**Humanoid robot for hire**

**Who and why**
- An event rental firm hires robots out by the day to shows, schools and laboratories. It needs a full-size bipedal humanoid that walks, squats and dances.
- Units travel weekly, pass through many crews' hands and get knocked.

**Body and movement**
- 1.4 m tall, 24 driven axes, with a slim human outline.
- At most 600 mm wide with the arms down.
- At most 50 kg with battery, so that two people can lift it.
- 2 kg in each hand at arm's length. Fingers may be posed by hand.
- Stands on one foot, and rises from a deep squat on both.
- Knees bend at least 120°. Hips pitch at least 70° forward with the legs upright.
- Leg joints reach 1,200°/s for dance steps.

**Power and safety**
- 48 V supply that never exceeds 60 V DC, so that it stays safe to touch.
- Two hours on a charge, and a battery change without tools.
- A stop button reached from behind cuts drive power even if one switch has failed.
- Fingers are kept from the machinery inside and from the power electronics.

**Handling**
- Crews hang it from a hoist hook 16 mm thick for set-up, and seat or hang it before switching off.
- Crews replace leg and foot covers on site with hex keys.
- Indoor use, 5 to 35 °C, on dusty stages.

**Volume and making**
- 300 a year.
- The maker is a robot builder with a machine shop. Assembly is by hand at benches, and there is room for a limited set of moulds, not one for every piece.

The designer's answer:

## What the legs and arms must hold

I budget 43 kg for the robot. With 2 kg in each hand that is 47 kg, or 461 N. The load cases are a level thigh in a squat, one foot loaded at its edge, and an arm held out level.

For the squat I put the whole thigh length of 311 mm on one joint: 461 × 0.311 / 2 = 72 N m a leg. A dance step that lands with twice the weight needs 143 N m.

## Where 24 axes go

A foot that can take any place and angle needs six axes, so the legs use twelve. Each arm gets five: shoulder pitch and roll, arm twist, elbow and forearm twist. Waist and neck turn on one each. Wrists and fingers are set by hand and clamped by screws.

Two sizes of drive module serve them all:
- Nine large: 86 mm across, 62 mm long, 48 N m rated and 145 N m peak, 256 rpm.
- Fifteen small: 62 mm across, 60 mm long, 17 N m rated and 50 N m peak, 336 rpm.

| Choice | Taken | Rejected, and why |
|---|---|---|
| Reducer | Two planetary stages, 25:1 | One 5:1 stage needs a 30 N m motor. At 100:1, 1,200°/s needs 20,000 rpm |
| Hip roll | Module in the thigh, geared to the hip | A module on the roll axis, behind the pitch module, ends 44 + 62 = 106 mm behind the pitch axis. The thigh's skin ends at 72 |
| Knee | Module on the axis | A crank and rod over 120° of bend keeps only half its lever at both ends |
| Ankle | Two small modules in the calf, with rods | One small module gives 50 N m; standing on the toes needs 74 |
| Torso | Cage of two plates | A closed casting would bar the way to boards and shoulder drives |

## Torque, axis by axis

| Axis | Static need, N m | Rated / peak, N m |
|---|---|---|
| Hip pitch, knee | 72 | 48 / 145 |
| Hip roll | 461 × 0.088 = 41 | 47 / 142 |
| Ankle pitch | 461 × 0.161 = 74 | 34 / 100 |
| Ankle roll | 461 × 0.058 = 27 | 20 / 58 |
| Shoulder pitch, roll | about 16 | 17 / 50 |
| Elbow | under 10 | 17 / 50 |

The shoulder holds 2 kg at 443 mm (8.7 N m) and an arm of about 3.8 kg at some 0.2 m (7.5 N m). The arm's mass is an estimate, still to be weighed.

Hip yaw and waist need little torque, but their output bearings carry tilting moments. At 145 N m the large bearing sees about 145 / 0.068 = 2.1 kN across its rollers. The small one would see 3.2 kN on a narrower race, so both axes get large modules. Arm twist, forearm twist and neck use small ones.

The large motor gives 145 / 25 / 0.94 = 6.2 N m at its peak and turns at up to 6,400 rpm, but not both at once. One crossed roller bearing carries each output. Knees, elbows and shoulder rolls sit in forks and have a second bearing opposite.

## A hip inside a slim thigh

The pitch module is itself the hip's ball. A yoke swings on it about the roll axis. The roll module hangs 94 mm lower, and its 47-tooth pinion walks round a fixed 47-tooth gear. With 45 teeth on 49 the hip would roll at only 1,146°/s on a battery down to 39 V. The yoke's posts clear the pinion by 1.4 mm, and the back cover is hollowed beside it. At peak the teeth carry 145 / 0.047 = 3.1 kN, so both wheels are hardened steel, 10 mm wide. The yaw module sits below, facing down.

The pelvis covers are arched at a radius of 78 mm over the hip so that it turns freely beneath them.

## Ankles driven from the calf

Both cranks and the heel lever are 45 mm long. Turned together, the cranks pitch the foot and their torques add. Turned against each other they roll it, on a half-spread of 26 mm. A level crank loads its rod with 50 / 0.045 = 1.1 kN. Spherical bearings let the rods follow both motions.

## Making 300 a year

| Pieces | Material | Process, and what it asks |
|---|---|---|
| Limb frames, brackets, pelvis halves | Aluminium A356 | Investment cast; module bores cast 2 mm small, then machined |
| Leg, foot and arm plates | Aluminium A356 | Investment cast and polished, mostly 2.5 mm walls against knocks |
| Most head, torso and pelvis covers, arm shells | PC-ABS | Moulded, mostly 2.2 to 2.5 mm walls, drafted wells |
| Small caps, liners, guards | PA12 | Powder printed, so no moulds |
| Module housings, shields, covers | Aluminium 6061-T6 | Turned; bearing and gear seats in one chucking |
| Cage plates, ankle rods | Aluminium 6061-T6 | Cut from plate, then bored or tapped |
| Hip gears; cranks | Steel 42CrMo4 | Hobbed and hardened; investment cast |
| Ankle cross; hip axle | Stainless 316; 303 | Cast and bored; turned |
| Battery tray | Aluminium 5052-H32 | Cut flat and folded |
| Soles | Rubber | Die cut |

Motors, reducers, bearings, encoders, computers, cameras and battery are bought.

## Wires through turning joints

Each module has a tube through its middle, with a bore of 9 mm in the large size and 6 in the small, for cables of 6 mm (7.5 at the waist) and 4 mm. The cable twists along the tube instead of at its solder joints. Only the lead from hip pitch to hip roll bends, in a loop inside the thigh. Each limb has one fused chain of supply and data, with a plug between modules.

The battery is 46.8 V and 10 Ah, 54.6 V when full. From 58 V a chopper switches in a 2.2 ohm resistor: 58 / 2.2 = 26 A of braking current.

## Building and servicing

Modules are built and run in first. Each leg is then built with its half of the pelvis. The halves are bolted together and closed by the waist plate, and the torso cage goes on top. Arms and head, each on its shoulder or neck module, go in while the cage's front is open. Pelvis and torso covers and the battery come last.

A stainless eye behind the neck is meant for the hoist, but must still move back. The battery slides into the back and is released by two finger latches.

## Verdicts and weak spots

| Target | Verdict |
|---|---|
| 1.4 m, 24 axes | Met: 1,232 mm to the neck's top and 168 of head make 1,400; 12 + 10 + 2 axes |
| Width 600 mm | Met, about 500 |
| Mass 50 kg | Met at the 43 kg budget; a sum of pieces gives about 44, which would put the landing at 146 N m, just over the peak; to be weighed. The controller lets dance steps land only with the thighs at least 30° off level on both feet, which needs 146 × 0.87 = 127 N m a leg, and 65° on one flat foot, which needs 2 × 146 × 0.42 = 123 N m; on its toes the ankle would need 2 × 74 = 148 of its 100 N m. Whether landings stay within twice the weight is to be tested |
| 2 kg a hand | Not shown: the shoulder needs 16 of its 17 N m rated, with an estimated arm. With its middle at 0.2 m the arm may weigh (17 − 8.7) / 9.81 / 0.2 = 4.2 kg; a heavier one must be lightened. Heat and the hand's clamping screws to be tested |
| One foot, squat | Met within peak torque, 41 of 142 N m at the hip's roll on one foot and 72 of 145 in the squat, but level thighs need the legs spread by 22°; holding time to be tested |
| Knee 120° | Met without stops, 137°; with the stops it must get, to be worked out |
| Hip 70° forward | Met, 78° |
| 1,200°/s | Not shown under load: the slowest, hips and knees, reach 256 × 6 = 1,536 at 48 V, and 1,536 × 39 / 48 = 1,248 near the end of a charge, only 4% over; the torque left at 1,200°/s has to be worked out from the motor's curve, then tested |
| Below 60 V | To be tested in hard braking; the chopper starts at 58 V. A stop cuts the drives off from the battery, so whether the chopper still takes their braking current has to be worked out |
| Two hours | To be tested; 468 Wh allows 234 W on average |
| Battery without tools | Met |
| Stop after one fault | Met by the circuit: each contact opens one of two switches in series; the board is still to be tested |
| Fingers kept out | To be tested; a plate covers the hip gears and ribbed walls close the cage |
| Hook 16 mm | Missed: the 20 mm eye passes it, but the head reaches 32 mm further back, so the sling presses on the skull. The eye must move back by 32 mm plus half the hook's width, and its screws and the 5 mm plate that holds them be worked out for the longer lever, which grows from 21 mm to more than 53 |
| Leg and foot covers by hex key | Met for thigh, shin and toe; knee guard, calf shell, heel and instep covers to be tested, since modules, ankle rods and the shin crowd them |
| Dust, 5 to 35 °C | To be tested; modules cool only into their links |
| Weekly travel, knocks | Open: the strength of covers and frames has to be worked out, then proved by knocks and drops in the transport case |
| 300 a year, few moulds | To be costed: 15 injection moulds, and about 50 wax tools for the castings; printed pieces need none |

These weaknesses remain:
- There are no brakes. After a stop the robot slumps unless it is seated or hung. Leg drivers must short their motors' windings when power goes, to slow the fall; the stop cuts the drivers' own supply as well, so what feeds them meanwhile has to be worked out, and the slowed fall has to be tested; the instructions demand a barrier that keeps all but the crew, who need the stop button on its back, beyond its reach wherever it walks or falls.
- No joint has an end stop, so the controller keeps the limbs apart. Knees and elbows must get rubber-faced stops that leave room for a finger; whether the knee still bends 120° has to be worked out. Hips have no room for such stops, since the 8° beyond the 70° asked for opens only 0.14 × 78 = 11 mm, so their covers must get a printed warning, which isn't in the model yet, and the instructions keep hands off them while the drives are on. Whether the rental firm can work with that and with the barrier is still to be asked.
- A deep squat exceeds the knee's rated torque and can be held only briefly.
- The battery gives about 3.8 kW, so joints can't all peak together.
- The ankle has its full 15° of roll only up to 30° of pitch.
- An arm held forward rolls inward only 18° before it meets the chest.
- Driver boards in knees, elbows, shoulder rolls and forearm twists can't be reached in place. The forks leave 2 mm behind the first three, and the elbow's module lies 5 mm from the last, so the limb must come out first. The waist module has only 1 mm above the pelvis and must be lifted out with its plate.

The model below has neither the moved eye nor the joint stops nor the hips' printed warning yet. All three hold up its release, and so do the tests of the slowed fall and of the landings.

design.py (build123d, millimetres) builds the pieces and their assembly, and ends with product, the parts list, where each made piece names the folder of its shop programs. Its other words: bodies: what moves as one, the first standing still; joins: how the copies of a body hold; joints: a tree, each at 0 in the pose drawn; loops: pins that close a linkage; couples: gears, screws, belts and cables; cables: drawn only; order: each copy with the way it comes from, and how far; show: about six seconds of the product at work; yearly: how many are made in a year; spec: the ratings, loads, sizes and flows of such a product; drives: what moves each axis; tools: tool points with their payload; balances: it walks, flies, swims or balances. Part 1 of 5:

FILE: design.py
"""A humanoid robot, 1.4 m tall, with 24 driven axes. It looks toward -y; +x is its left."""

import math
from bisect import bisect
from collections import defaultdict, namedtuple
from functools import cache
from itertools import accumulate

from build123d import *


# ---------------------------------------------------------------- Axes
HIP_X, HIP_Y, HIP_Z = 88, -10, 728  # where the pitch and roll axes cross
LEG_SPLAY = 3.5  # hip roll as it stands
YAW_DROP = 209  # hip to the face of the yaw output
THIGH, SHANK = 311, 341
KNEE_Y = 15  # the knee lies behind the yaw axis, so that the leg folds
ANKLE_Y = -5  # from the knee
WAIST_Z, NECK_Z = 828, 1146  # faces of the outputs
HEAD_Z = 1232  # top of the neck column
SHOULDER_X, SHOULDER_Z = 169, 1106
SHOULDER_REACH = 46  # pitch output to roll axis
ARM_SPLAY = 7  # shoulder roll as it stands
TWIST_DROP = 74  # shoulder to the face of the twist output
UPPER_ARM, FOREARM = 207, 176
ELBOW_Y = -10  # the elbow lies before the twist axes, so that the arm folds
WRIST_TWIST_DROP = 96  # elbow to the face of the forearm output

# ---------------------------------------------------------------- Joint modules, inside
# z runs from the output face into the module. bearing: crossed rollers (bore, outside, width); ball: rotor bearings. gear: the reducer's outside, and the module of its teeth.
# stator: (bore, outside); the rotor is a bell round it. bush: the nylon washer in the cable tube's mouth (bore, outside, thick, how deep it lies).
# leads: the circle on which the phases come through to the driver. wire: each of the two that carry the supply, in a cable of that diameter.
Module = namedtuple("Module", "name case barrel length ring ring_circle ring_screw ring_screws circle screw pin pilot bearing gear stator rotor ball encoder tube bush board leads wire cable rated peak rpm")
SMALL = Module("Small", 62, 50, 60, 10, 56, 3, 6, 32, 4, 5, 18, (40, 51, 5), (47, 0.45), (24, 40), 45, (10, 19, 5), 22, 7, (5.3, 10, 1, 1.5), 43, 29, 1.6, 4, 17, 50, 336)
LARGE = Module("Large", 86, 70, 62, 12, 78, 4, 8, 44, 5, 6, 25, (60, 76, 8), (67, 0.65), (34, 59), 65, (15, 24, 5), 30, 10, (8.4, 16, 1.6, 3.5), 63, 41, 2.9, 6, 48, 145, 256)
SUN_TEETH, PLANET_TEETH = 24, 36  # in both stages
RING_TEETH = SUN_TEETH + 2 * PLANET_TEETH
RATIO, EFFICIENCY = (1 + RING_TEETH // SUN_TEETH) ** 2, 0.94
SHOULDER = 25  # output face to the step on which a link's ring is screwed
NOSE = 0.5  # the output stands so far out of the housing
LIP = 3  # output face to the crossed roller bearing
PILOT = 1.5  # how far the pilot and the two drive pins stand out
FINE, RELIEF = 0.5, 0.9  # pitch of the lock ring's thread, and the groove at its end
KEYS, KEY, KEY_DEEP = 4, 6, 1.5  # round keys on the ring gear, which take its torque
FLAT_DEEP, FLAT_LONG = 0.6, 5  # two flats of the rotor shaft carry the bell and the sun gear
DRAW = 0.1  # the flange is so much shorter than its bearing, so that the carrier clamps the inner ring
STACK, END_TURNS, WINDING_GAP, AIR_GAP = 15, 1.5, 1, 0.3  # the end turns keep that gap from all metal
SHIELD, CODE_DISC, CODE_GAP = 2, 1.2, 0.5  # the plate that carries the motor; the encoder's discs, and their gap to its board
BOARD_THICK, PAD_THICK, RIM, TUBE_WALL = 1, 0.5, 5, 0.5  # the driver lies on the shield's rim, on an insulating pad
GLUE = 0.04  # play of a bonded seat
SLIP = 0.04  # play of a turned pilot
LOOSE = 0.12  # of one that only keeps dust out
RING_PLAY = 0.15  # of a module in the milled ring of a link, where its step and screws hold it
SNUG, TIGHT = 0.02, 0.03  # interference of a ball bearing, and of a dowel or bush
LEAD_IN = 0.4

# Faces along a module: the reducer's end, the stator's stack, the rotor bearings, the encoder's board, the shield's plate, the driver, the cover's floor.
Stations = namedtuple("Stations", "front stack bearings encoder rear board floor")


def stations(m):
    return Stations(*(m.length - back for back in (37, 32.5, 31.5, 18.5, 15, 10.5, 4.5)))


# ---------------------------------------------------------------- Screws and holes
PITCH = {2: 0.4, 2.5: 0.45, 3: 0.5, 4: 0.7, 5: 0.8, 6: 1, 12: 1}  # M12: the stop button's fine thread
CLEAR = {2: 2.4, 2.5: 2.9, 3: 3.4, 4: 4.5, 5: 5.5, 6: 6.6}
CAP_HEAD = {2: (3.8, 1.5), 3: (5.5, 2.5), 4: (7, 3), 5: (8.5, 4), 6: (10, 5)}  # ISO 4762: head, key
BUTTON_HEAD = {2.5: (4.7, 1.5), 3: (5.7, 2), 4: (7.6, 2.5), 5: (9.5, 3), 6: (10.5, 4)}  # ISO 7380
SUNK_KEY = {3: 2, 4: 2.5, 5: 3, 6: 4}  # ISO 10642, whose head is 2.24 d across
SUNK = 0.04  # such a head lies so far under the skin
X, Y, Z = Vector(1, 0, 0), Vector(0, 1, 0), Vector(0, 0, 1)

# A machined feature, from its mouth "at" along "way". kind: drill, tap, ream, bore (a fit), face (a flat seat), slot (an end mill, which goes on by "run"),
# journal (a pin that is milled out of a boss), back (the lead-in at the far mouth of a bore) or line (reamed in the far cheek of a fork, through the near one).
Bore = namedtuple("Bore", "kind at way d depth sink run", defaults=(0, None))


def facing(at, way, x=None):
    """The place at a point whose z points along way."""
    return Location(Plane(at, z_dir=way) if x is None else Plane(at, x_dir=x, z_dir=way))


def circle(at, d, count, start=0, z=0):
    """Points on a bolt circle about the z of a place."""
    return [(at * Rot(0, 0, start + 360 * k / count) * Pos(d / 2, 0, z)).position for k in range(count)]


def axis_of(at, way=Z):
    """A direction of a place, in the frame that the place stands in."""
    return (at * Pos(way)).position - at.position


def tap_depth(bore):
    """How deep the core hole of a blind thread is drilled."""
    return bore.depth + 2 * PITCH[bore.d]


def slot_edges(half, r):
    return [edge for s in (1, -1) for edge in (Edge.make_line((-s * half, -s * r), (s * half, -s * r)), Edge.make_three_point_arc((s * half, -s * r), (s * (half + r), 0), (s * half, s * r)))]


def cutter(bore):
    """What a drill, tap, reamer or mill takes away."""
    r = bore.d / 2
    if bore.run:
        return extrude(Plane(bore.at + bore.run / 2, x_dir=bore.run, z_dir=bore.way) * Face(Wire(slot_edges(bore.run.length / 2, r))), bore.depth, dir=bore.way)
    if bore.kind == "journal":
        return facing(bore.at, bore.way) * turned([(r - LEAD_IN, 0), (3 * r, 0), (3 * r, bore.depth), (r, bore.depth), (r, LEAD_IN)])
    if bore.kind == "back":
        return Solid.make_cone(r - 1, r + LEAD_IN + 1, LEAD_IN + 2, Plane(bore.at + bore.way * (bore.depth - LEAD_IN - 1), z_dir=bore.way))
    core = r - PITCH[bore.d] / 2 if bore.kind == "tap" else r
    deep = tap_depth(bore) if bore.kind == "tap" else bore.depth
    point = 0.6 * core if bore.kind in ("tap", "drill") or bore.kind == "ream" and bore.d <= 12 else 0
    mouth = [(bore.sink / 2, 0), (r, bore.sink / 2 - r)] if bore.sink else [(r, 0)]
    step = [(core, bore.depth), (core, deep)] if bore.kind == "tap" else []
    outline = [(0, 0), *mouth, (r, bore.depth), *step, (0, deep + point)]
    return facing(bore.at, bore.way) * Solid.revolve(Face(Wire.make_polygon([(x, 0, z) for x, z in outline])), 360, Axis.Z)


def machine(bores):
    """Cuts seats first, then holes, in the piece that is being built."""
    for kinds in (("face", "slot"), ("bore", "ream", "line", "journal"), ("drill", "tap", "back")):
        if tools := [cutter(b) for b in bores if b.kind in kinds]:
            add(tools, mode=Mode.SUBTRACT)


def sketch(points, plane=Plane.XY):
    """A closed outline. A third number at a corner is its radius, or if negative its chamfer."""
    with BuildSketch() as outline:
        with BuildLine():
            Polyline(*[p[:2] for p in points], close=True)
        make_face()
        for p in points:
            if len(p) > 2:
                corner = outline.vertices().sort_by_distance((p[0], p[1], 0))[0]
                fillet(corner, p[2]) if p[2] > 0 else chamfer(corner, -p[2])
    return plane * outline.sketch.face()


def slab(way, start, end, points, mode=Mode.ADD):
    """An outline extruded along x (points are y, z), y (points are x, z) or z."""
    plane = Plane.YZ if way is X else Plane.XZ if way is Y else Plane.XY
    extrude(Pos(way * start) * sketch(points, plane), end - start, dir=way, mode=mode)


def box(half_a, half_b, a=0, b=0, r=0):
    """The corners of a rectangle about (a, b)."""
    return [(a + i * half_a, b + j * half_b, r)[:3 if r else 2] for i, j in ((-1, -1), (1, -1), (1, 1), (-1, 1))]


def turned(profile, bores=()):
    """A profile of (radius, z) revolved about z, then drilled."""
    with BuildPart() as piece:
        revolve(sketch(profile, Plane.XZ), Axis.Z)
        machine(bores)
    return piece.part


def ring(inside, outside, z0, z1):
    return turned([(inside / 2, z0), (outside / 2, z0), (outside / 2, z1), (inside / 2, z1)])


def rod(at, way, d, length):
    return Solid.make_cylinder(d / 2, length, Plane(at, z_dir=way))


@cache
def make_screw(name):
    """A socket screw by its standard name; its origin lies on the face that it bears on, or a countersunk or set screw's on its top."""
    standard, size = name.split(" M")
    d, length = map(float, size.split("x"))
    shank = [(0, -length), (d / 2, -length, -0.12 * d)]
    if standard == "ISO4762":
        (head, key), top = CAP_HEAD[d], d
        profile = [*shank, (d / 2, 0), (head / 2, 0), (head / 2, top, -0.1 * d), (0, top)]
    elif standard == "ISO7380":
        (head, key), top = BUTTON_HEAD[d], 0.55 * d
        profile = [*shank, (d / 2, 0), (head / 2, 0), (head / 2, 0.15 * top), (0.42 * head, 0.6 * top), (0.65 * key, top), (0, top)]
    elif standard == "ISO4026":
        key, top = d / 2, 0
        profile = [*shank, (d / 2, 0), (0, 0)]
    else:
        key, top = SUNK_KEY[d], 0
        profile = [*shank, (d / 2, -0.62 * d), (1.12 * d, 0), (0, 0)]
    with BuildPart() as screw:
        revolve(sketch(profile, Plane.XZ), Axis.Z)
        with BuildSketch(Plane.XY.offset(top)):
            RegularPolygon(key / 2, 6, major_radius=False)
        extrude(amount=-0.4 * d, mode=Mode.SUBTRACT)
    return screw.part


# ---------------------------------------------------------------- Pieces of a joint module
def lock_thread(m):
    return m.bearing[1] + 3


def housing_profile(m):
    """Reducer and shield go in from its two ends, each against a step. The crossed roller bearing is a slip fit, bonded and clamped."""
    z, gear, rollers = stations(m), m.gear[0] / 2, (m.bearing[1] + GLUE / 2) / 2
    seat, end = LIP + m.bearing[2], z.board + BOARD_THICK
    return [
        (lock_thread(m) / 2, NOSE, -0.3), (m.case / 2, NOSE, -2.3), (m.case / 2, SHOULDER), ((m.barrel - RING_PLAY) / 2, SHOULDER),
        ((m.barrel - RING_PLAY) / 2, end, -LEAD_IN), (gear, end, -0.3), (gear, z.rear), (gear - 0.5, z.rear), (gear - 0.5, z.front),
        (gear, z.front), (gear, seat, -LEAD_IN), (rollers, seat), (rollers, LIP + 1, -0.3), (lock_thread(m) / 2, LIP + 1)]


def keyways(m):
    seat = LIP + m.bearing[2]
    return [Bore("slot", p, Z, KEY, stations(m).front - 3 - seat) for p in circle(Pos(), m.gear[0] + 2 * KEY_DEEP - KEY, KEYS, 15, seat)]


def housing_bores(m):
    return [*keyways(m), *(Bore("tap", p, -Z, m.ring_screw, 2 * m.ring_screw + 1) for p in circle(Pos(), m.ring_circle, m.ring_screws, z=SHOULDER))]


def flange_profile(m):
    """Its mouth is flared, so that the cable can bend out of it."""
    (bore, _, wide), (_, bush, thick, sunk) = m.bearing, m.bush
    end, rollers, tube = LIP + wide - DRAW, (bore - GLUE / 2) / 2, tube_span(m)[0]
    return [
        (m.pilot / 2 - 2, -PILOT), ((m.pilot - SLIP) / 2, -PILOT, -LEAD_IN), ((m.pilot - SLIP) / 2, 0), (bore / 2 + 2, 0), (bore / 2 + 2, LIP),
        (rollers, LIP), (rollers, end, -LEAD_IN), ((m.tube + GLUE) / 2, end, -0.3), ((m.tube + GLUE) / 2, tube), (m.tube / 2 - TUBE_WALL, tube),
        (m.tube / 2 - TUBE_WALL, sunk + thick), ((bush + GLUE) / 2, sunk + thick), ((bush + GLUE) / 2, sunk)]


def carrier_screws(m, z):
    """Two screws that draw the carrier against the output bearing, so that the flange can't pull out."""
    return circle(Pos(), m.circle, 2, 30, z)


CARRIER_SCREW, CARRIER_SUNK = {SMALL: 14, LARGE: 16}, 0.2  # their length, and how far their heads lie under the output's face


def carrier_tap(m):
    return CARRIER_SCREW[m] + 1 - LIP - m.bearing[2]


def flange_bores(m):
    through = LIP + m.bearing[2] + 2
    return [*(Bore("tap", p, Z, m.screw, through) for p in circle(Pos(), m.circle, 6)), *(Bore("ream", p, Z, m.pin, through) for p in circle(Pos(), m.circle, 2, 90)),
            *(Bore("drill", p, Z, CLEAR[m.screw], through, 2.24 * m.screw + 2 * CARRIER_SUNK) for p in carrier_screws(m, 0))]


def lock_ring_profile(m):
    inside, outside = m.bearing[0] / 2 + 3, lock_thread(m) / 2
    return [(inside, NOSE), (outside, NOSE, -0.3), (outside, LIP, -0.3), (inside, LIP)]


def lock_ring_bores(m):
    """Two holes for a pin spanner."""
    return [Bore("drill", p, Z, 1.5, 1.5) for p in circle(Pos(), m.bearing[0] / 2 + 3 + lock_thread(m) / 2 - 0.4, 2, z=NOSE)]


def anchor_seat(m):
    return m.encoder + 1


def shield_profile(m):
    """Its hub carries the stator against a shoulder, and both rotor bearings against a lip; encoder and cable anchor lie in steps behind them."""
    z, hub, seat, rim = stations(m), (m.stator[0] - GLUE) / 2, (m.ball[1] + GLUE / 2) / 2, m.board / 2
    lip, plate, top, edge = z.bearings + 2 * m.ball[2], z.rear + SHIELD, z.board - PAD_THICK, (m.gear[0] - GLUE) / 2
    return [
        (seat, z.stack, -0.3), (hub, z.stack, -0.3), (hub, z.stack + STACK), (hub + 1, z.stack + STACK), (hub + 1, z.rear), (edge, z.rear), (edge, plate),
        (rim, plate), (rim, top), (rim - RIM, top), (rim - RIM, plate), (anchor_seat(m) / 2, plate), (anchor_seat(m) / 2, z.rear), ((m.encoder + GLUE) / 2, z.rear),
        ((m.encoder + GLUE) / 2, z.encoder), (m.encoder / 2 - 0.5, z.encoder), (m.encoder / 2 - 0.5, lip + 1), (seat - 1.2, lip + 1), (seat - 1.2, lip), (seat, lip)]


def board_screws(m, z=None):
    return circle(Pos(), m.board - 5.6, 2, 90, stations(m).board if z is None else z)


PHASES, LEAD_ANGLES = (120, 180, 240), (90, 150, 210, 270)  # the driver's half bridges; their motor leads, and the thermistor's
ENCODER_LEAD = -50  # where the encoder's flat lead comes through to the driver


def motor_leads(m, z=0):
    """Each runs straight from the end turns through the shield into its hole in the driver."""
    return [circle(Pos(), m.leads, 1, angle, z)[0] for angle in LEAD_ANGLES]


def shield_bores(m):
    z = stations(m)
    return [*(Bore("tap", p, -Z, 2, 6) for p in board_screws(m, z.board - PAD_THICK)), *(Bore("drill", p, -Z, m.wire + 1.2, SHIELD + 0.3) for p in motor_leads(m, z.rear + SHIELD))]


def rotor_shaft_profile(m):
    """It goes through its bearings from behind, up to its collar."""
    z, bore, journal = stations(m), m.tube / 2 + 0.25, (m.ball[0] + SNUG / 2) / 2
    nose, collar, tail = z.bearings - FLAT_LONG, z.bearings + 2 * m.ball[2], z.encoder - CODE_GAP
    return [(bore, nose), (journal, nose, -0.3), (journal, collar), (journal + 1, collar), (journal + 1, tail - CODE_DISC), (journal, tail - CODE_DISC), (journal, tail, -0.3), (bore, tail)]


def rotor_flats(m):
    half = m.ball[0] / 2
    return [Bore("slot", Vector(-half - 2, s * (half - FLAT_DEEP + KEY / 2), stations(m).bearings - FLAT_LONG), Z, KEY, FLAT_LONG, run=X * (2 * half + 4)) for s in (1, -1)]


def end_cap_profile(m):
    """It slips into the housing, and two screws draw it onto the board's spacers."""
    z = stations(m)
    inside, spigot, edge, end = m.board / 2 + 0.5, (m.gear[0] - LOOSE) / 2, z.rear + SHIELD + 0.3, z.board + BOARD_THICK + 0.3
    return [
        (inside, edge), (spigot, edge, -LEAD_IN), (spigot, end), ((m.barrel - RING_PLAY) / 2, end), ((m.barrel - RING_PLAY) / 2, m.length, -0.6),
        ((SUPPORT[1] - SNUG) / 2, m.length, -0.3), ((SUPPORT[1] - SNUG) / 2, z.floor + 0.5), (SUPPORT[1] / 2 - 1, z.floor + 0.5), (SUPPORT[1] / 2 - 1, z.floor), (inside, z.floor)]


def port_size(m):
    """The notch in the cover."""
    return m.cable + 2


def cable_port(m):
    return Vector(m.barrel / 2, 0, stations(m).board + BOARD_THICK + port_size(m) / 2)


COVER_SUNK = 2.2  # the seats of its screws
PORT_PADS = 13  # from the port to the pads on which its wires lie


def end_cap_bores(m):
    """The notch is open toward the housing, so that the cover goes on over the cable, and runs on in the floor to the cable's pads."""
    edge, heads, port = stations(m).rear + SHIELD + 0.3, board_screws(m, m.length), port_size(m)
    return [Bore("slot", Vector(m.barrel / 2 + 4, 0, edge), Z, port, cable_port(m).Z + port / 2 - edge, run=X * (-3 - PORT_PADS)),
            *(Bore("slot", p, -Z, 5, COVER_SUNK) for p in heads), *(Bore("drill", p - Z * COVER_SUNK, -Z, CLEAR[2], 3) for p in heads)]


SUPPORT = (12, 18, 4)  # bearing 6701 in the cover of shoulders and elbows
KNEE_SUPPORT = (17, 26, 5)  # bearing 6803, which takes half of the leg's load and its sideways moment
KNEE_FLOOR, POCKET, POCKET_GAP = LARGE.length - KNEE_SUPPORT[2] - 0.5, 6, 0.2  # the inside of its cover; the pockets in it, and their gap to the board's spacers
TRUNK = 7.5  # the wires of both legs, on their way through the waist


def support_of(m):
    return KNEE_SUPPORT if m is LARGE else SUPPORT


def knee_cap_profile():
    """It carries the knee's support bearing, so it is a light press fit in the housing, and its two screws draw its rim onto the housing's end."""
    z, (_, outside, wide) = stations(LARGE), KNEE_SUPPORT
    inside, spigot, rim, seat = LARGE.board / 2 + 0.5, (LARGE.gear[0] + SNUG) / 2, (LARGE.barrel - RING_PLAY) / 2, (outside - SNUG) / 2
    edge, end, lip = z.rear + SHIELD + 0.3, z.board + BOARD_THICK, LARGE.length - wide
    return [
        (inside, edge), (spigot, edge, -LEAD_IN), (spigot, end), (rim, end), (rim, LARGE.length, -0.6), (seat, LARGE.length, -0.3), (seat, lip),
        (outside / 2 - 1, lip), (outside / 2 - 1, KNEE_FLOOR), (inside, KNEE_FLOOR)]


def knee_cap_bores():
    """Pockets keep its floor off the board's spacers and off the port grommet's flange."""
    deep, spacers, port = stations(LARGE).floor + POCKET_GAP - KNEE_FLOOR, board_screws(LARGE, KNEE_FLOOR), port_size(LARGE)
    return [*end_cap_bores(LARGE), *(Bore("slot", p, Z, POCKET, deep) for p in spacers), Bore("slot", Vector(spacers[0].Y, -port / 2, KNEE_FLOOR), Z, POCKET, deep, run=Y * port)]


@cache
def make_port_grommet(m, bore):
    """The strain relief that is moulded on the cable; cover and housing shut it in."""
    (x, _, z), half, floor = cable_port(m), port_size(m) / 2, stations(m).floor
    with BuildPart() as piece:
        slab(X, x - 3.5, x, box(half, half, 0, z))
        slab(X, x, x + 1.2, box(half + 1.2, half + 0.5, 0, z, 2))
        slab(X, x - 4.5, x - 3.5, both((half + 1.2, z - half + 0.2), (half + 1.2, floor - 0.2)))
        if bore:
            add(rod((x - 5, 0, z), X, bore, 7), mode=Mode.SUBTRACT)
    return piece.part


@cache
def make_cable_anchor(m, bore):
    """It is moulded on the cable behind the tube, so that the cable twists along the tube, clear of its edge, and never at its solder joints. The slot passes the encoder's flat lead."""
    z, outside = stations(m).rear, (anchor_seat(m) - GLUE) / 2
    with BuildPart() as piece:
        add(turned([(bore / 2, z, 0.6), (outside, z, -0.3), (outside, z + SHIELD), (bore / 2 + 1.5, z + SHIELD), (bore / 2 + 1.2, z + SHIELD + 1), (bore / 2, z + SHIELD + 1)]))
        extrude(Rot(0, 0, ENCODER_LEAD) * Pos(outside - 1, 0, z) * sketch(box(1.2, 2.5)), SHIELD, dir=Z, mode=Mode.SUBTRACT)
    return piece.part


@cache
def make_rear_grommet(bore):
    """It closes a cover that has no support bearing."""
    return turned([(bore / 2, 0), (SUPPORT[1] / 2, 0, -0.4), (SUPPORT[1] / 2, SUPPORT[2]), (bore / 2, SUPPORT[2])])


def ring_gear(m):
    (outside, module), start, front = m.gear, LIP + m.bearing[2] + 2.3, stations(m).front
    with BuildPart() as piece:
        add(rod(Z * start, Z, outside - GLUE, front - start))
        add([rod((b.at.X, b.at.Y, start), Z, KEY - GLUE, b.depth - 2.8) for b in keyways(m)])
        add([rod(Z * start, Z, RING_TEETH * module, front - 0.8 - start), rod(Z * start, Z, m.ball[0] + 3.6, m.length)], mode=Mode.SUBTRACT)
    return piece.part


def carrier(m):
    """Both planet stages of the bought reducer, with its two drive pins and two tapped posts. Its plate covers the output bearing's inner ring."""
    (outside, module), seat, front = m.gear, LIP + m.bearing[2], stations(m).front
    orbit, planet = (SUN_TEETH + PLANET_TEETH) * module, PLANET_TEETH * module - 0.4
    with BuildPart() as piece:
        add(ring(m.tube + 0.5, outside - 2, seat, seat + 2))
        add(ring(m.tube + 0.5, SUN_TEETH * module + 0.8, seat + 2, front - 5.5))
        add(ring(m.tube + 0.5, orbit + 8, front - 5.5, front - 4.5))
        add([rod(p, Z, planet, front - 7.8 - seat) for p in circle(Pos(), orbit, 4, 75, seat + 2)])
        add([rod(p, Z, planet, 3.5) for p in circle(Pos(), orbit, 4, 75, front - 4.5)])
        add([rod(p, Z, m.screw + 2, carrier_tap(m) + 0.2) for p in carrier_screws(m, seat)])
        add([rod(p, Z, m.pin - SNUG, seat + PILOT) for p in circle(Pos(), m.circle, 2, 90, -PILOT)])
        add([rod(p, Z, m.screw, carrier_tap(m)) for p in carrier_screws(m, seat)], mode=Mode.SUBTRACT)
    return piece.part


def on_flats(m, blank):
    """A hub that is bored for the rotor shaft's nose."""
    bore = m.ball[0] / 2 + GLUE
    with BuildPart() as piece:
        add(blank)
        with BuildSketch(Plane.XY.offset(stations(m).bearings - FLAT_LONG)):
            Circle(bore)
            Rectangle(3 * bore, 2 * (bore - FLAT_DEEP), mode=Mode.INTERSECT)
        extrude(amount=FLAT_LONG, mode=Mode.SUBTRACT)
    return piece.part


def sun(m):
    """Its teeth lie ahead of the shaft's end."""
    z, bore, teeth, hub = stations(m), m.tube / 2 + 0.25, SUN_TEETH * m.gear[1] / 2, m.ball[0] / 2 + 1.5
    end = z.bearings - FLAT_LONG / 2
    return on_flats(m, turned([(bore, z.front - 4.2), (teeth, z.front - 4.2), (teeth, z.front - 0.8), (hub, z.front - 0.8), (hub, end), (bore, end)]))


def stator(m):
    """The stack, with its end turns."""
    z, inside, outside = stations(m).stack, m.stator[0] / 2, m.stator[1] / 2
    return turned([(inside + 2, z - END_TURNS), (outside - 0.7, z - END_TURNS), (outside - 0.7, z), (outside, z), (outside, z + STACK), (outside - 0.7, z + STACK),
                   (outside - 0.7, z + STACK + END_TURNS), (inside + 2, z + STACK + END_TURNS), (inside + 2, z + STACK), (inside, z + STACK), (inside, z), (inside + 2, z)])


def rotor(m):
    """The bell with its magnets. Its dished hub bears on the inner ring of the first bearing."""
    z, shaft, inside = stations(m), m.ball[0] / 2, m.stator[1] / 2 + AIR_GAP
    hub, web = z.bearings - FLAT_LONG / 2, z.stack - END_TURNS - WINDING_GAP
    return on_flats(m, turned([
        (shaft - 1, hub), (shaft + 2, hub), (shaft + 2, z.front + 0.5), (m.rotor / 2, z.front + 0.5), (m.rotor / 2, z.stack + STACK), (inside, z.stack + STACK), (inside, web),
        (shaft + 3.5, web), (shaft + 3.5, z.bearings - 0.5), (shaft + 1.2, z.bearings - 0.5), (shaft + 1.2, z.bearings), (shaft - 1, z.bearings)]))


def race(size, outer):
    """One ring of a bearing, standing on z = 0; the rolling elements count with the outer one."""
    bore, outside, wide = size
    split = bore + 0.32 * (outside - bore)
    if not outer:
        return turned([(bore / 2, 0, -0.2), (split / 2, 0), (split / 2, wide), (bore / 2, wide, -0.2)])
    inside, rim = split / 2 + 0.05, outside / 2 - 0.16 * (outside - bore)
    return turned([(inside, 0.3), (rim, 0.3), (rim, 0), (outside / 2, 0, -0.2), (outside / 2, wide, -0.2), (rim, wide), (rim, wide - 0.3), (inside, wide - 0.3)])


def tube_span(m):
    """From behind the bush to the encoder's output disc."""
    return m.bush[3] + m.bush[2] + 1, stations(m).encoder + BOARD_THICK + CODE_GAP + CODE_DISC


def cable_tube(m):
    return ring(m.tube - 2 * TUBE_WALL, m.tube, *tube_span(m))


def code_disc(m, shaft, end):
    """The encoder is inductive: its board has coils on both faces and a screen between them, and each reads the copper pattern of one disc."""
    return ring(shaft + GLUE, m.encoder - 2, end - CODE_DISC, end)


PASS_HOLE = 3.4  # two holes beside the tube's pads, for wires that don't end on this driver


def pass_holes(m):
    return circle(Pos(), m.wire + 4.8, 2)


def holed_disc(d, thick, holes):
    """holes: (point, diameter)."""
    with BuildPart() as disc:
        with BuildSketch():
            Circle(d / 2)
            for p, hole in holes:
                with Locations((p.X, p.Y)):
                    Circle(hole / 2, mode=Mode.SUBTRACT)
        extrude(amount=thick)
    return disc.part


def board_holes(m):
    return [(p, 2.2) for p in board_screws(m)]


def driver_board(m):
    return holed_disc(m.board, BOARD_THICK, [*board_holes(m), *((p, PASS_HOLE) for p in pass_holes(m))])


def pad_holes(m):
    return [*board_holes(m), (Vector(), m.board - 2 * RIM - 1)]


def thermal_pad(m):
    return holed_disc(m.board, PAD_THICK, pad_holes(m))


@cache
def make_small_housing():
    return turned(housing_profile(SMALL), housing_bores(SMALL))


@cache
def make_small_flange():
    return turned(flange_profile(SMALL), flange_bores(SMALL))


@cache
def make_small_lock_ring():
    return turned(lock_ring_profile(SMALL), lock_ring_bores(SMALL))


@cache
def make_small_shield():
    return turned(shield_profile(SMALL), shield_bores(SMALL))


@cache
def make_small_thermal_pad():
    return thermal_pad(SMALL)


@cache
def make_small_rotor_shaft():
    return turned(rotor_shaft_profile(SMALL), rotor_flats(SMALL))


@cache
def make_small_cover():
    return turned(end_cap_profile(SMALL), end_cap_bores(SMALL))


@cache
def make_small_cable_tube():
    return cable_tube(SMALL)


@cache
def make_small_driver_board():
    return driver_board(SMALL)


@cache
def make_large_housing():
    return turned(housing_profile(LARGE), housing_bores(LARGE))


@cache
def make_large_flange():
    return turned(flange_profile(LARGE), flange_bores(LARGE))


@cache
def make_large_lock_ring():
    return turned(lock_ring_profile(LARGE), lock_ring_bores(LARGE))


@cache
def make_large_shield():
    return turned(shield_profile(LARGE), shield_bores(LARGE))


@cache
def make_large_thermal_pad():
    return thermal_pad(LARGE)


@cache
def make_large_rotor_shaft():
    return turned(rotor_shaft_profile(LARGE), rotor_flats(LARGE))


@cache
def make_large_cover():
    return turned(end_cap_profile(LARGE), end_cap_bores(LARGE))


@cache
def make_knee_module_cover():
    return turned(knee_cap_profile(), knee_cap_bores())


@cache
def make_large_cable_tube():
    return cable_tube(LARGE)


@cache
def make_large_driver_board():
    return driver_board(LARGE)


@cache
def make_unit(m, name):
    """The bought parts of a module."""
    return {
        "stator": lambda: stator(m),
        "rotor": lambda: rotor(m),
        "ring gear": lambda: ring_gear(m),
        "planet carrier": lambda: carrier(m),
        "sun gear": lambda: sun(m),
        "output bearing inner": lambda: race(m.bearing, False),
        "output bearing outer": lambda: race(m.bearing, True),
        "rotor bearing inner": lambda: race(m.ball, False),
        "rotor bearing outer": lambda: race(m.ball, True),
        "encoder board": lambda: ring(m.tube + 1, m.encoder, stations(m).encoder, stations(m).encoder + BOARD_THICK),
        "encoder rotor disc": lambda: code_disc(m, m.ball[0], stations(m).encoder - CODE_GAP),
        "encoder output disc": lambda: code_disc(m, m.tube, tube_span(m)[1]),
        "tube bush": lambda: ring(*m.bush[:2], 0, m.bush[2]),
    }[name]()


# ---------------------------------------------------------------- Sculpted skins
def section(x, y0, y1, z0, z1, n, mid, slope):
    """The outline across X at x: y0 to y1 wide at height mid, z0 to z1 high. n: 2 an ellipse, 3 full, 6 nearly square; (above, below) if they differ. Both halves lean in from mid by slope, the draft."""
    y, half, edges = (y0 + y1) / 2, (y1 - y0) / 2, []
    for high, power in zip((z1 - mid, z0 - mid), n if isinstance(n, tuple) else (n, n)):
        lean = min(slope * abs(high), 0.6 * half)
        turns = [k * math.pi / 400 for k in range(401)]
        rise = [abs(math.sin(t)) ** (2 / power) if 0 < k < 400 else 0 for k, t in enumerate(turns)]
        fine = [Vector(x, y + (half - lean * r) * math.copysign(abs(math.cos(t)) ** (2 / power), math.cos(t)), mid + high * r) for t, r in zip(turns, rise)]
        run = [0, *accumulate((b - a).length for a, b in zip(fine, fine[1:]))]
        spots = [(bisect(run, s := run[-1] * k / 12) - 1, s) for k in range(1, 12)]
        points = [fine[0], *(fine[i] + (fine[i + 1] - fine[i]) * ((s - run[i]) / (run[i + 1] - run[i])) for i, s in spots), fine[-1]]
        ways = [Vector(0, -lean, way * high).normalized() * (run[-1] / 12) for way in (1, -1)]
        edges.append(Edge.make_spline(points, ways, parameters=list(range(13)), scale=False))
    return Wire(edges)


def rounded(s, depth, how):
    """Rows that close the end s over depth: a "dome", or "flat" with an edge of that radius."""
    x, y0, y1, z0, z1, n, mid = s
    y, out = (y0 + y1) / 2, []
    for f in (0.12, 0.2, 0.3, 0.4, 0.5, 0.6, 0.7, 0.8, 0.87, 0.93, 0.97, 0.99, 1):
        fy = fz = f if how == "dome" else 1
        edge = abs(depth) * (1 - f) * (how == "flat")
        out.append((x + depth * (1 - math.sqrt(1 - f * f)), y + (y0 - y) * fy + edge, y + (y1 - y) * fy - edge, mid + (z0 - mid) * fz + edge, mid + (z1 - mid) * fz - edge, n, mid))
    return out


def even(rows, least):
    """Rows at even steps, on curves that pass through the given ones and never overshoot them: a loft through uneven sections bulges."""
    flat = [(*r[:5], *(r[5] if isinstance(r[5], tuple) else (r[5], r[5])), r[6]) for r in rows]
    steps = [math.hypot(b[0] - a[0], max(abs(v - u) for u, v in zip(a[1:5], b[1:5]))) for a, b in zip(flat, flat[1:])]
    rates = [[(v - u) / h for u, v in zip(a, b)] for a, b, h in zip(flat, flat[1:], steps)]
    slopes = [rates[0], *([2 * p * q / (p + q) if p * q > 0 else 0 for p, q in zip(a, b)] for a, b in zip(rates, rates[1:])), rates[-1]]
    out, count = [], max(min(round(sum(steps) / 18), 26), least)
    for i in range(count):
        s, k = i * sum(steps) / (count - 1), 0
        while k < len(steps) - 1 and s > steps[k]:
            s, k = s - steps[k], k + 1
        t, h = s / steps[k], steps[k]
        r = [(1 + 2 * t) * (1 - t) ** 2 * a + t * (1 - t) ** 2 * h * p + t * t * (3 - 2 * t) * b + t * t * (t - 1) * h * q for a, b, p, q in zip(flat[k], flat[k + 1], slopes[k], slopes[k + 1])]
        out.append((*r[:5], (r[5], r[6]), r[7]))
    return out


UPRIGHT = Plane((0, 0, 0), x_dir=Z, z_dir=Y)  # rows along z; the halves part toward the front and the back
LYING = Plane((0, 0, 0), x_dir=Y, z_dir=Z)  # rows along y; the cover lifts off upward
FRONT, BACK, TOP = -1, 1, 1

# rows: (place along it, from and to across it, front, back, fullness). mid: its widest line. draft: of the sides, for moulded covers.
# A skin with a plan lies, and has flat facets: its rows give the flat top, from which a bevel falls to sides that stand on the plan.
Skin = namedtuple("Skin", "rows mid draft start end plan", defaults=(0, None, None, None))
BEVEL = math.radians(48)


def plane_of(skin):
    return LYING if skin.plan else UPRIGHT


@cache
def laid(skin, depth):
    """The rows that lie so deep under a skin, with their rounded ends."""
    rows = [(*r, skin.mid) for r in skin.rows]
    near = [(rows[max(k - 1, 0)], rows[min(k + 1, len(rows) - 1)]) for k in range(len(rows))]
    rows = [(r[0], *(r[i] + depth * math.hypot(1, (b[i] - a[i]) / (b[0] - a[0])) * (1 if i % 2 else -1) for i in range(1, 5)), *r[5:]) for r, (a, b) in zip(rows, near)]
    for way, how in ((1, skin.start), (-1, skin.end)):
        first, rest = (rows[0], rows[1:]) if way > 0 else (rows[-1], rows[-2::-1])
        if how:
            rows = (rounded((first[0] + way * depth, *first[1:]), way * (how[0] - depth), how[1]) + rest)[::way]
    return even(rows, 10)


def faceted_hull(skin, depth):
    rows, floor, sections, plan = skin.rows, skin.mid - 3, [], Face(sketch(skin.plan).outer_wire().offset_2d(-depth) if depth else sketch(skin.plan).outer_wire())
    for k, (y, _, half, _, top) in enumerate(rows):
        slope = max(abs(b[4] - a[4]) / (b[0] - a[0]) for a, b in zip(rows[max(k - 1, 0):k + 1], rows[max(k, 1):k + 2]))
        half, top = half - depth * math.tan(BEVEL / 2), top - depth * math.hypot(1, slope)
        sections.append(sketch(both((half, top), (half + (top - floor) / math.tan(BEVEL), floor)), Plane.XZ.offset(-y)))
    with BuildPart() as body:
        extrude(Pos(0, 0, skin.mid) * plan, 80, dir=Z, taper=skin.draft)
        loft(sections, ruled=True, mode=Mode.INTERSECT)
    return body.solid()


@cache
def hull(skin, depth=0):
    """The solid whose surface lies so deep under a skin."""
    if skin.plan:
        return faceted_hull(skin, depth)
    rows = laid(skin, depth)
    near = [(rows[max(k - 1, 0)], rows[min(k + 1, len(rows) - 1)]) for k in range(len(rows))]
    steep = [min(math.hypot(1, max(abs(b[1] - a[1]), abs(b[2] - a[2])) / (b[0] - a[0])), 4) for a, b in near]
    return Solid.make_loft([plane_of(skin) * section(*r, math.tan(math.radians(skin.draft)) * s) for r, s in zip(rows, steep)])


def height(skin, depth, side, across, along):
    """How far that surface stands off the widest line; 0 beyond the outline."""
    if skin.plan:
        return max((p.Z - skin.mid for p, _ in hull(skin, depth).find_intersection_points(Axis((across, along, 0), Z))), default=0)
    rows = laid(skin, depth)
    k = bisect([r[0] for r in rows], along)
    if not 0 < k < len(rows):
        return 0
    a, b = rows[k - 1], rows[k]
    low, high, front, back = (u + (v - u) * (along - a[0]) / (b[0] - a[0]) for u, v in zip(a[1:5], b[1:5]))
    n, out = a[5][side < 0], min(abs(2 * across - low - high) / (high - low), 1)
    return abs((back if side > 0 else front) - skin.mid) * (1 - out**n) ** (1 / n)


def on_skin(skin, depth, start, way):
    """Where a line from inside meets that surface, and the outward normal there."""
    point, normal = max(hull(skin, depth).find_intersection_points(Axis(start, way)), key=lambda hit: hit[0].dot(way))
    return point, normal if normal.dot(way) > 0 else -normal


# ---------------------------------------------------------------- Covers
SEAM = 0.9  # between two covers
DRAFT = 0.9  # of a moulded cover's edges and wells
FAN = 25  # a cast cover's edges point at a line so far behind its parting, so that they stay blunt
BOND = 0.2  # glue line under a trim plate
WELL, WELL_FLOOR, WELL_WALL = 6.6, 2, 1.7
GROOVE, LEDGE = 0.6, 1.6  # depth of a seam that is only shown; on a steep flank, along the pull
INSERT = (4, 5.7)  # hole and length of a brass insert M3, which is pressed in hot

# outline: (across, along, how far the corner is rounded). outer, inner: depths of its faces under the skin. pads: (height, outline).
# hollows and lands: (point, way, diameter, length). wells: (across, along, where the boss ends) for M3 screws from outside.
# screws: (point inside, way) of countersunk screws. seams: (radius of its corners, line). bosses: as wells, but blind, for screws from inside.
# sleeves: as wells, round those of the cover over it. panels: pads that rise inside as well, so that the wall stays even.
# ports: (point inside, way, depth of the face, diameter) of holes that are drilled square to the skin. reliefs: (height, outline) of steps in the rim.
# ledges: seams on a steep flank, where a groove would leave a knife edge. notches: outlines (y, z) that are cut away right across. parting: how far it stops short of the widest line.
Cover = namedtuple("Cover", "skin side outline outer inner cast pads windows hollows lands wells screws seams bosses sleeves panels ports reliefs ledges notches parting", defaults=((),) * 14 + (SEAM / 2,))


def both(*half):
    """A symmetric outline from the corners of one half."""
    return (*half, *((-p[0], *p[1:]) for p in half[::-1]))


def flipped(outline):
    return tuple((-p[0], *p[1:]) for p in outline)


def twin(radius, *line):
    """A seam and its mirror image."""
    return (radius, line), (radius, flipped(line))


def oval(across, along, wide, high):
    reach = math.cos(math.pi / 8)
    return tuple((across + wide / 2 / reach * math.cos(math.pi / 4 * (k + 0.5)), along + high / 2 / reach * math.sin(math.pi / 4 * (k + 0.5)), wide + high) for k in range(8))


def stencil(c, outline, inset=SEAM / 2, sense=1):
    """The room over an outline, from the cover's parting outward. Its sides lean as the dies need; sense -1 is a window."""
    flat = [Vector(p[1], p[0]) for p in outline]
    count, turn = len(flat), math.copysign(1, sum(a.cross(b).Z for a, b in zip(flat, flat[1:] + flat[:1])))
    legs = [flat[(k + 1) % count] - flat[k] for k in range(count)]
    inward = [Z.cross(leg).normalized() * turn * sense for leg in legs]
    reach = max(abs(r[3 + (c.side > 0)] - c.skin.mid) for r in c.skin.rows) + 8
    wires = []
    for level in (c.parting - (sense < 0), reach):
        corners = []
        for k, p in enumerate(flat):
            high = height(c.skin, c.outer, c.side, p.Y, p.X)
            mitre = (inward[k - 1] + inward[k]) / (1 + inward[k - 1].dot(inward[k]))
            p += mitre * (inset + (0 if c.cast else math.tan(math.radians(DRAFT)) * (level - high)))
            if c.cast and high and min(inward[k - 1].Y * p.Y, inward[k].Y * p.Y) >= 0 < (inward[k - 1] + inward[k]).Y * p.Y:
                p += Y * p.Y * (level - high) / (high + FAN)
            corners.append(plane_of(c.skin).from_local_coords(p + Z * (c.skin.mid + c.side * level)))
        cuts = [[min(p[2] / legs[j].length, 0.5) if len(p) > 2 else 0 for j in (k - 1, k)] for k, p in enumerate(outline)]
        ends = [[corners[k] + (corners[j % count] - corners[k]) * cut for j, cut in zip((k - 1, k + 1), cuts[k])] for k in range(count)]
        edges = []
        for k in range(count):
            if cuts[k][0]:
                edges.append(Edge.make_bezier(ends[k][0], corners[k], ends[k][1]))
            if cuts[k][1] + cuts[(k + 1) % count][0] < 0.999:
                edges.append(Edge.make_line(ends[k][1], ends[(k + 1) % count][0]))
        wires.append(edges)
    sides = [Face.make_surface_from_curves(a, b) for a, b in zip(*wires)]
    return Solid(Shell([*sides, *(Face(Wire(edges)) for edges in wires)])).fix()


def pull_of(c):
    return plane_of(c.skin).z_dir * c.side


def well_foot(c, well):
    across, along, foot = well
    return plane_of(c.skin).from_local_coords((along, across, foot))


def taper(at, way, d, length=110):
    return Solid.make_cone(d / 2, d / 2 + length * math.tan(math.radians(DRAFT)), length, Plane(at, z_dir=way))


def ribbon(path):
    """The face of a seam along a line."""
    if len(path.edges()) == 1:
        return Plane(path @ 0.5, x_dir=path % 0, z_dir=Z) * Face(Wire(slot_edges(path.length / 2, SEAM / 2)))
    return Face(path.offset_2d(SEAM / 2))


def grooves(c):
    """What the seams take out of a cover's face."""
    with BuildPart() as cuts:
        with BuildSketch(plane_of(c.skin).offset(c.skin.mid + c.side * (c.parting - 0.2))):
            for radius, line in c.seams:
                points = [(along, across) for across, along in line]
                with BuildLine(mode=Mode.PRIVATE) as path:
                    FilletPolyline(points, radius=radius) if radius else Polyline(points)
                add(ribbon(Wire(path.edges())))
        extrude(amount=c.side * 120)
        add(hull(c.skin, c.outer + GROOVE), mode=Mode.SUBTRACT)
    return cuts.part


def ledge(c, line):
    """What such a seam takes out: a square step that is open to the side."""
    wires = []
    for across, along in line:
        start, out = plane_of(c.skin).from_local_coords((along, across, c.skin.mid)), plane_of(c.skin).y_dir * math.copysign(4, across)
        foot = on_skin(c.skin, c.outer, start, pull_of(c))[0] - pull_of(c) * LEDGE
        wires.append(Wire.make_polygon([foot, foot + out, foot + out + pull_of(c) * 6, foot + out / 20 + pull_of(c) * 6]))
    return Solid.make_loft(wires)


def reliefs(c):
    return [extrude(plane_of(c.skin).offset(c.skin.mid) * sketch([(along, across, *r) for across, along, *r in outline]), high, dir=pull_of(c)) for high, outline in c.reliefs]


def outer_form(c):
    """A cover as if it were solid: skin, raised panels and lands, trimmed to its outline, with windows, seams and screw wells."""
    pull = pull_of(c)
    with BuildPart() as form:
        add(hull(c.skin, c.outer))
        for high, outline in (*c.pads, *c.panels):
            add(hull(c.skin, c.outer - high) & stencil(c._replace(parting=c.parting - 2), outline, 0))
        for land in c.lands:
            add(rod(*land))
        add(stencil(c, c.outline), mode=Mode.INTERSECT)
        for outline in c.windows:
            add(stencil(c, outline, 0, -1), mode=Mode.SUBTRACT)
        for outline in c.notches:
            slab(X, -150, 150, outline, Mode.SUBTRACT)
        for relief in reliefs(c):
            add(relief, mode=Mode.SUBTRACT)
        if c.seams:
            add(grooves(c), mode=Mode.SUBTRACT)
        for line in c.ledges:
            add(ledge(c, line), mode=Mode.SUBTRACT)
        for foot in (well_foot(c, w) for w in c.sleeves):
            add(taper(foot - pull * 0.5, pull, WELL + 2 * WELL_WALL + BOND), mode=Mode.SUBTRACT)
        for foot in (well_foot(c, w) for w in c.wells):
            add([taper(foot + pull * WELL_FLOOR, pull, WELL), rod(foot - pull * 0.5, pull, CLEAR[3], WELL_FLOOR + 1)], mode=Mode.SUBTRACT)
    return form.part


def inner_room(c):
    """The room under a cover, with the openings at its parting, less the bosses of its wells."""
    with BuildPart() as room:
        add(hull(c.skin, c.inner))
        for high, outline in c.panels:
            add(hull(c.skin, c.inner - high) & stencil(c._replace(cast=False, parting=c.parting - 2), outline, 1.5))
        for hollow in c.hollows:
            add(rod(*hollow))
        for well in c.wells:
            add(taper(well_foot(c, well), pull_of(c), WELL + 2 * WELL_WALL), mode=Mode.SUBTRACT)
        for sleeve in c.sleeves:
            add(taper(well_foot(c, sleeve), pull_of(c), WELL + 5 * WELL_WALL), mode=Mode.SUBTRACT)
        for across, along, foot in c.bosses:
            at, cored = well_foot(c, (across, along, foot)), height(c.skin, c.inner, c.side, across, along) - abs(foot - c.skin.mid) - 4
            add(taper(at, pull_of(c), INSERT[0] + 2 * WELL_WALL), mode=Mode.SUBTRACT)
            add(facing(at, pull_of(c)) * turned([(0, -1), (INSERT[0] / 2, -1), (INSERT[0] / 2, INSERT[1]), (INSERT[0] / 2 - 0.2, INSERT[1]), (INSERT[0] / 2 - 0.6, cored), (0, cored)]))
    return room.part


def screw_seat(skin, depth, screw):
    """The top of a countersunk M3 screw in a cover's outer face, and the way it points out."""
    point, normal = on_skin(skin, depth, Vector(screw[0]), Vector(screw[1]))
    return point, normal


def cover_bores(c):
    """Holes of the countersunk screws; a shell under a trim plate has plain ones."""
    top = min(c.outer, TRIM if c.skin in (UPPER_ARM_SKIN, TORSO_SKIN, PELVIS_SKIN) else 0)
    ports = [(*screw_seat(c.skin, depth, line), d) for *line, depth, d in c.ports]
    return [*(Bore("drill", p + n * 0.1, -n, CLEAR[3], c.inner - top + 1.5, 7 * (c.outer == top)) for p, n in (screw_seat(c.skin, top, s) for s in c.screws)),
            *(Bore("drill", p + n * 0.1, -n, d, 2 * c.inner + 1) for p, n, d in ports)]


@cache
def cover(c):
    with BuildPart() as piece:
        add(outer_form(c))
        add(inner_room(c), mode=Mode.SUBTRACT)
        machine(cover_bores(c))
    return piece.part


def mirrored(piece):
    with BuildPart() as other:
        add(piece)
        mirror(about=Plane.YZ, mode=Mode.REPLACE)
    return other.part


WALL = 2.5  # of cast and moulded covers
TRIM = -2.4  # outer face of a trim plate that is bonded on a cover


def even_rows(*rows):
    """Rows of a skin that is symmetric from left to right: (place, half width, front, back, fullness)."""
    return tuple((z, -half, half, front, back, n) for z, half, front, back, n in rows)


HEAD_SKIN = Skin(even_rows((-34, 42, -70, 52, 2.6), (0, 47.5, -77, 60, 2.6), (17, 53, -80, 68, 2.4), (32, 59, -82, 76, 2.4), (47, 63, -84, 83, 2.4), (80, 66, -85, 90, (2.2, 2.4)),
                           (168, 66.5, -81, 86, (2.2, 2.4))), 18, 1.5, end=(70, "dome"))
FACE_EDGE = ((55, 92, 20), (51, 45, 30), (41, 10, 25), (20, -12, 20))
BROW_EDGE = ((55, 92), (33, 75, 30), (12, 71, 30))
BROW_TOP = ((55, 92), (51, 118, 20), (39, 137, 20), (16, 147, 20))
EAR_AT, EAR_WAY, EAR, EAR_SKIRT = Vector(69, -14, 76), Vector(1, -0.16, -0.05).normalized(), 47, (62, 2.4)  # the skirt: across, how far it falls
SKULL_POSTS, FACE_POST = ((23, 13), (22, 104)), (35, 13, -28)  # the face is screwed from behind, so that it comes off whole
SKULL_FRONT = Cover(HEAD_SKIN, FRONT, both((80, 180), (80, 28), (43, 7, 10), (22, -21, 20)), 0, 2.2, False,
                    windows=(both((46, 66, 6), (42, 24, 6)),), seams=twin(0, (38, 131), (53, 160)), bosses=(FACE_POST, *flipped([FACE_POST])))

SKULL_BACK = Cover(HEAD_SKIN, BACK, both((80, 180), (80, 12), (44, 4, 10), (25, -6, 20)), 0, 2.2, False,
                   pads=((0.8, both((34, 180), (40, 120, 30), (32, 30, 10))),), windows=tuple(both((20, z + 3, 1.5), (20, z, 1.5)) for z in (48, 57, 66)),
                   wells=tuple((s * x, z, 36) for x, z in SKULL_POSTS for s in (1, -1)))
BROW = Cover(HEAD_SKIN, FRONT, both(*((x, z + 0.6, *r) for x, z, *r in BROW_EDGE[:0:-1]), (54.6, 93, 3), *BROW_TOP[1:]), -2, -BOND, False)
VISOR = Cover(HEAD_SKIN, FRONT, both(*BROW_EDGE[:0:-1], (*BROW_EDGE[0], 7), *FACE_EDGE[1:]), -1.8, -BOND, False)
JAW = Cover(HEAD_SKIN, FRONT, (*both((62, 126), (82, 126), (82, 24), (45, 3, 12), (24, -25, 22)), *flipped(FACE_EDGE), *FACE_EDGE[::-1]), -3.6, -BOND, False,
            seams=twin(0, (17, -8), (22, -28)))

# Torso, from the face of the waist output
TORSO_SKIN = Skin(even_rows((-4, 58, -56, 50, 2.6), (40, 72, -64, 64, 2.6), (91, 103, -76, 92, (3.5, 2.4)), (125, 111, -86, 101, (3.5, 2.3)), (165, 118, -95, 106, (3.5, 2.3)),
                            (208, 128, -101, 108, (3.5, 2.4)), (248, 125, -99, 106, (3.5, 2.5)), (288, 119, -90, 98, (3.2, 2.7)), (313, 118, -78, 84, (3, 2.8)),
                            (329, 112, -67, 71, 2.8), (343, 84, -57, 59, 2.6), (364, 48, -45, 48, 2.4)), 0, 1.5)
CAGE, CAGE_PLATE = 32, 5  # half the room between the cage's plates
SHOULDER_UP, NECK_UP = SHOULDER_Z - WAIST_Z, NECK_Z - WAIST_Z
SOCKET = 84
BEZEL_AT, BEZEL, BEZEL_HOLE, BEZEL_FACE = 198, 77, 66, -104.5
BATTERY = (130, 70, 165, 112)  # wide, deep, high, its foot
STOP_AT = (50, 298)
CHEST_SCREWS, BELLY_SCREWS, BACK_SCREWS = ((92, 288), (92, 236)), ((33, 92),), ((80, 290), (82, 142))
COLLAR_SCREWS = tuple(((s * x, 0, z), (0, -1, 0)) for x, z in ((73, 308), (28, 310)) for s in (1, -1))
SOCKET_WELL = (103, SHOULDER_UP)
SCALLOP = (88, 14)  # room for finger and thumb on the battery's latches: out to, half height
BREAST_SCREWS = (((0, 0, 146), (0, -1, 0)),)
SOCKETS = (((-140, 0, SHOULDER_UP), (1, 0, 0), SOCKET + 2, 280),)
CHEST_SEAM = ((100, 161), (76, 182), (48, 126, 12), (28, 114, 15))
PECTORAL, PECTORAL_HIGH = ((58, 290), (72, 292, 8), (87, 304), (110, 289, 8), (119, 255, 20), (142, 235), (142, 170), (100, 165), (76, 186), (52, 196, 6)), 2.2
RIB_FACET = ((51.5, 192), (73, 183), (47, 133))
PORT, PORT_STEM = 26, 10
CHEST_PORTS = tuple(((s * 104, 0, 199), (0, -1, 0), -PECTORAL_HIGH, PORT_STEM + 0.1) for s in (1, -1))
BEZEL_WINDOW = oval(0, BEZEL_AT, BEZEL_HOLE + 1, BEZEL_HOLE + 1)


def paired(points, foot):
    return tuple((s * x, z, foot) for x, z in points for s in (1, -1))


CHEST = Cover(TORSO_SKIN, FRONT, both((45, 318, 12), (60, 331, 8), (59, 355), (140, 355), (140, 176), *CHEST_SEAM), 0, 2.2, False,
              pads=((1.6, RIB_FACET), (1.6, flipped(RIB_FACET)), (2.1, oval(0, 304, 24, 17))), panels=((PECTORAL_HIGH, PECTORAL), (PECTORAL_HIGH, flipped(PECTORAL))),
              windows=(BEZEL_WINDOW, both((33, 134, 3), (30, 125, 4)), oval(0, 304, 12, 8)), ports=CHEST_PORTS,
              hollows=SOCKETS, wells=paired(CHEST_SCREWS, -CAGE - CAGE_PLATE) + paired([SOCKET_WELL], -SOCKET / 2), screws=COLLAR_SCREWS + BREAST_SCREWS)
SHOULDER_PANEL = Cover(TORSO_SKIN, FRONT, ((84, 357), (81.5, 324, 10), (87, 307), (104, 295), (109, 299), (111, 322), (111, 357)), -3.2, -BOND, False)
NUT_SEAT = 0.22  # a nut bears with its rim in the hollow of the chest or the pelvis ring
ABDOMEN = Cover(TORSO_SKIN, FRONT, both(*CHEST_SEAM[::-1], (47, 81, 20), (39, 32, 10), (35, 5, 10)), 0, 2.2, False,
                pads=((1.1, both((39, 124), (31, 31, 8))), (2.1, both((36, 125), (35, 84, 8)))), windows=(both((8, 26, 1.5), (8, 12, 1.5)),),
                wells=paired(BELLY_SCREWS, -CAGE - CAGE_PLATE), seams=(*twin(0, (22, 28), (21, 1)), *twin(0, (39, 87), (52, 77))))
BATTERY_Z, BAY = BATTERY[3] + BATTERY[2] / 2, BATTERY[0] / 2 + 5
BATTERY_WINDOW = both((BAY, BATTERY[3] + BATTERY[2] + 2, 5), (BAY, BATTERY_Z + SCALLOP[1] + 3, 4), (SCALLOP[0], BATTERY_Z + SCALLOP[1], 10), (SCALLOP[0], BATTERY_Z - SCALLOP[1], 10),
                      (BAY, BATTERY_Z - SCALLOP[1] - 3, 4), (BAY, BATTERY[3] - 5, 5))
BACK_SHELL = Cover(TORSO_SKIN, BACK, both((48, 332, 12), (59, 340, 4), (59, 355), (140, 355), (140, 112), (100, 104, 10), (88, 91, 10)), 0, WALL, False,
                   windows=(BATTERY_WINDOW, oval(*STOP_AT, 28, 28), *(((-56, z, 1.5), (10, z, 1.5), (10, z + 3, 1.5), (-56, z + 3, 1.5)) for z in (292, 300, 308))),
                   hollows=SOCKETS, wells=paired(BACK_SCREWS, CAGE + CAGE_PLATE))
COLLAR_SIDE = ((57, 332, 8), (56, 357), (83, 357), (80, 323, 12), (85, 307))
COLLAR = Cover(TORSO_SKIN, FRONT, both((13, 293, 2), (19, 317, 2), (46, 320, 12), *COLLAR_SIDE, (70, 294, 12), (20, 293), (16, 286, 2)), TRIM, -BOND, False, screws=COLLAR_SCREWS,
               seams=twin(8, (50, 318), (60, 322), (86, 312)))
BACK_COLLAR = Cover(TORSO_SKIN, BACK, both((46, 334, 12), (56, 341, 4), (56, 357), (83, 357), (82, 326, 10), (60, 317, 20)), TRIM, -BOND, False)
BREASTPLATE = Cover(TORSO_SKIN, FRONT, both((54, 285, 20), (49, 192, 30), (41, 137, 12)), TRIM, -BOND, True, windows=(BEZEL_WINDOW,),
                    lands=(((0, BEZEL_FACE, BEZEL_AT), (0, 1, 0), BEZEL + 1, 10),), screws=BREAST_SCREWS)

# Pelvis, from the height of the hips. Belt and back are the two halves of a rigid ring, which a metal plate closes on each side.
# Seen from the side the ring is arched over the hip, so that the hip turns freely under it
PELVIS_SKIN = Skin(even_rows((-34, 48, -54, 44, 2.8), (10, 84, -65, 64, 3), (38, 121, -72, 82, (4.5, 4)), (58, 125, -75, 86, (5, 4.6)), (82, 123, -73, 85, (4.6, 4.2)), (104, 113, -68, 80, (3.6, 3.3)),
                             (122, 99, -62, 74, 3)), HIP_Y, 1.5, start=(14, "flat"))
WAIST_PLATE = (43, 58, WAIST_Z - HIP_Z - SHOULDER - LARGE.ring)  # half width, half depth, underside
PELVIS_SCREWS = ((32, WAIST_PLATE[2] + 5),)
STAY_THICK, HIP_LINK_THICK = 5, 5  # a stay on the waist plate's back edge carries the two links that hold the ring's corners
HIP_LINK_X, HIP_LINK_TOP, HIP_LINK_FOOT = 94, WAIST_PLATE[2] + 9, 54
PELVIS_BACK_SCREWS = ((48, HIP_LINK_TOP),)
STAY_FACE = WAIST_PLATE[1] + STAY_THICK
HIP_ARCH = 78
ARCHES = tuple(((s * 100, HIP_Y, 0), (s, 0, 0), 2 * HIP_ARCH, 40) for s in (1, -1))
CROTCH = ((26, -15, 10), (22, -33, 5))
WAIST_EDGE = ((28, 75, 20), (52, 86))
RING_TOP = 116
HIP_PLATE_EDGE, HIP_PLATE_FOOT = ((103, 85, 8), (109, 107)), 61


def plate_screws(side):
    """One on each side holds a hip plate to this half of the ring"""
    return tuple(((0, HIP_Y + side * 14, 92), (s, 0, 0)) for s in (1, -1))


PELVIS_BELT = Cover(PELVIS_SKIN, FRONT, both(WAIST_EDGE[0], (*WAIST_EDGE[1], 10), (98, RING_TOP, 5), (135, RING_TOP), (135, 56), (108, 58, 8), (64, 44, 20), (42, 15, 20), (29, -13, 4)), 0, WALL, False,
                    pads=((1.1, both((96, 121), (101, 98, 6), (60, 36), (26, -22))),), sleeves=paired(PELVIS_SCREWS, -WAIST_PLATE[1]), hollows=ARCHES, screws=plate_screws(FRONT))
PELVIS_SHIELD = Cover(PELVIS_SKIN, FRONT, both(WAIST_EDGE[0], (*WAIST_EDGE[1], 2), (37, 38, 20), *CROTCH), -3.5, -1.1 - BOND, False,
                      pads=((1, both((60, 94), (39, 38, 14))),), wells=paired(PELVIS_SCREWS, -WAIST_PLATE[1]), seams=((0, ((-32, -24), (32, -24))),))
PELVIS_BACK = Cover(PELVIS_SKIN, BACK, both((40, 102, 20), (70, RING_TOP, 14), (135, RING_TOP), (135, 51), (107, 46, 10), (60, 40, 20), (40, 20, 14), (28, -12, 6)), 0, WALL, False,
                    pads=((1, both((22, 92, 8), (15, -6, 10))),), hollows=ARCHES, screws=plate_screws(BACK),
                    wells=paired(PELVIS_BACK_SCREWS, STAY_FACE) + paired([(HIP_LINK_X, HIP_LINK_FOOT)], STAY_FACE + HIP_LINK_THICK))

# Thigh, from the hip
THIGH_SKIN = Skin(((34, -44, 47, -62, 56, 3), (0, -48, 57, -67, 62, 3), (-40, -53, 58, -69, 67, 3), *even_rows((-80, 57, -69, 68, (3, 2.8)), (-118, 56, -67, 66, (3, 2.7)),
                   (-160, 52.5, -62, 57, (3, 2.8)), (-YAW_DROP, 46.7, -55, 47.5, (3.5, 3)), (-245, 43, -50, 40, (5, 3.4)), (-288, 42, -45, 37, (5, 4))))[::-1], 10)
YOKE_FLOOR = -YAW_DROP + SHOULDER
THIGH_SEAM = -YAW_DROP  # the shell is parted here, for the yaw joint
THIGH_PANEL = ((29, -110), (27, -180, 40), (19, -256))  # the raised middle
THIGH_FLUTE = ((48.5, -116), (45.5, -137), (42, -162))
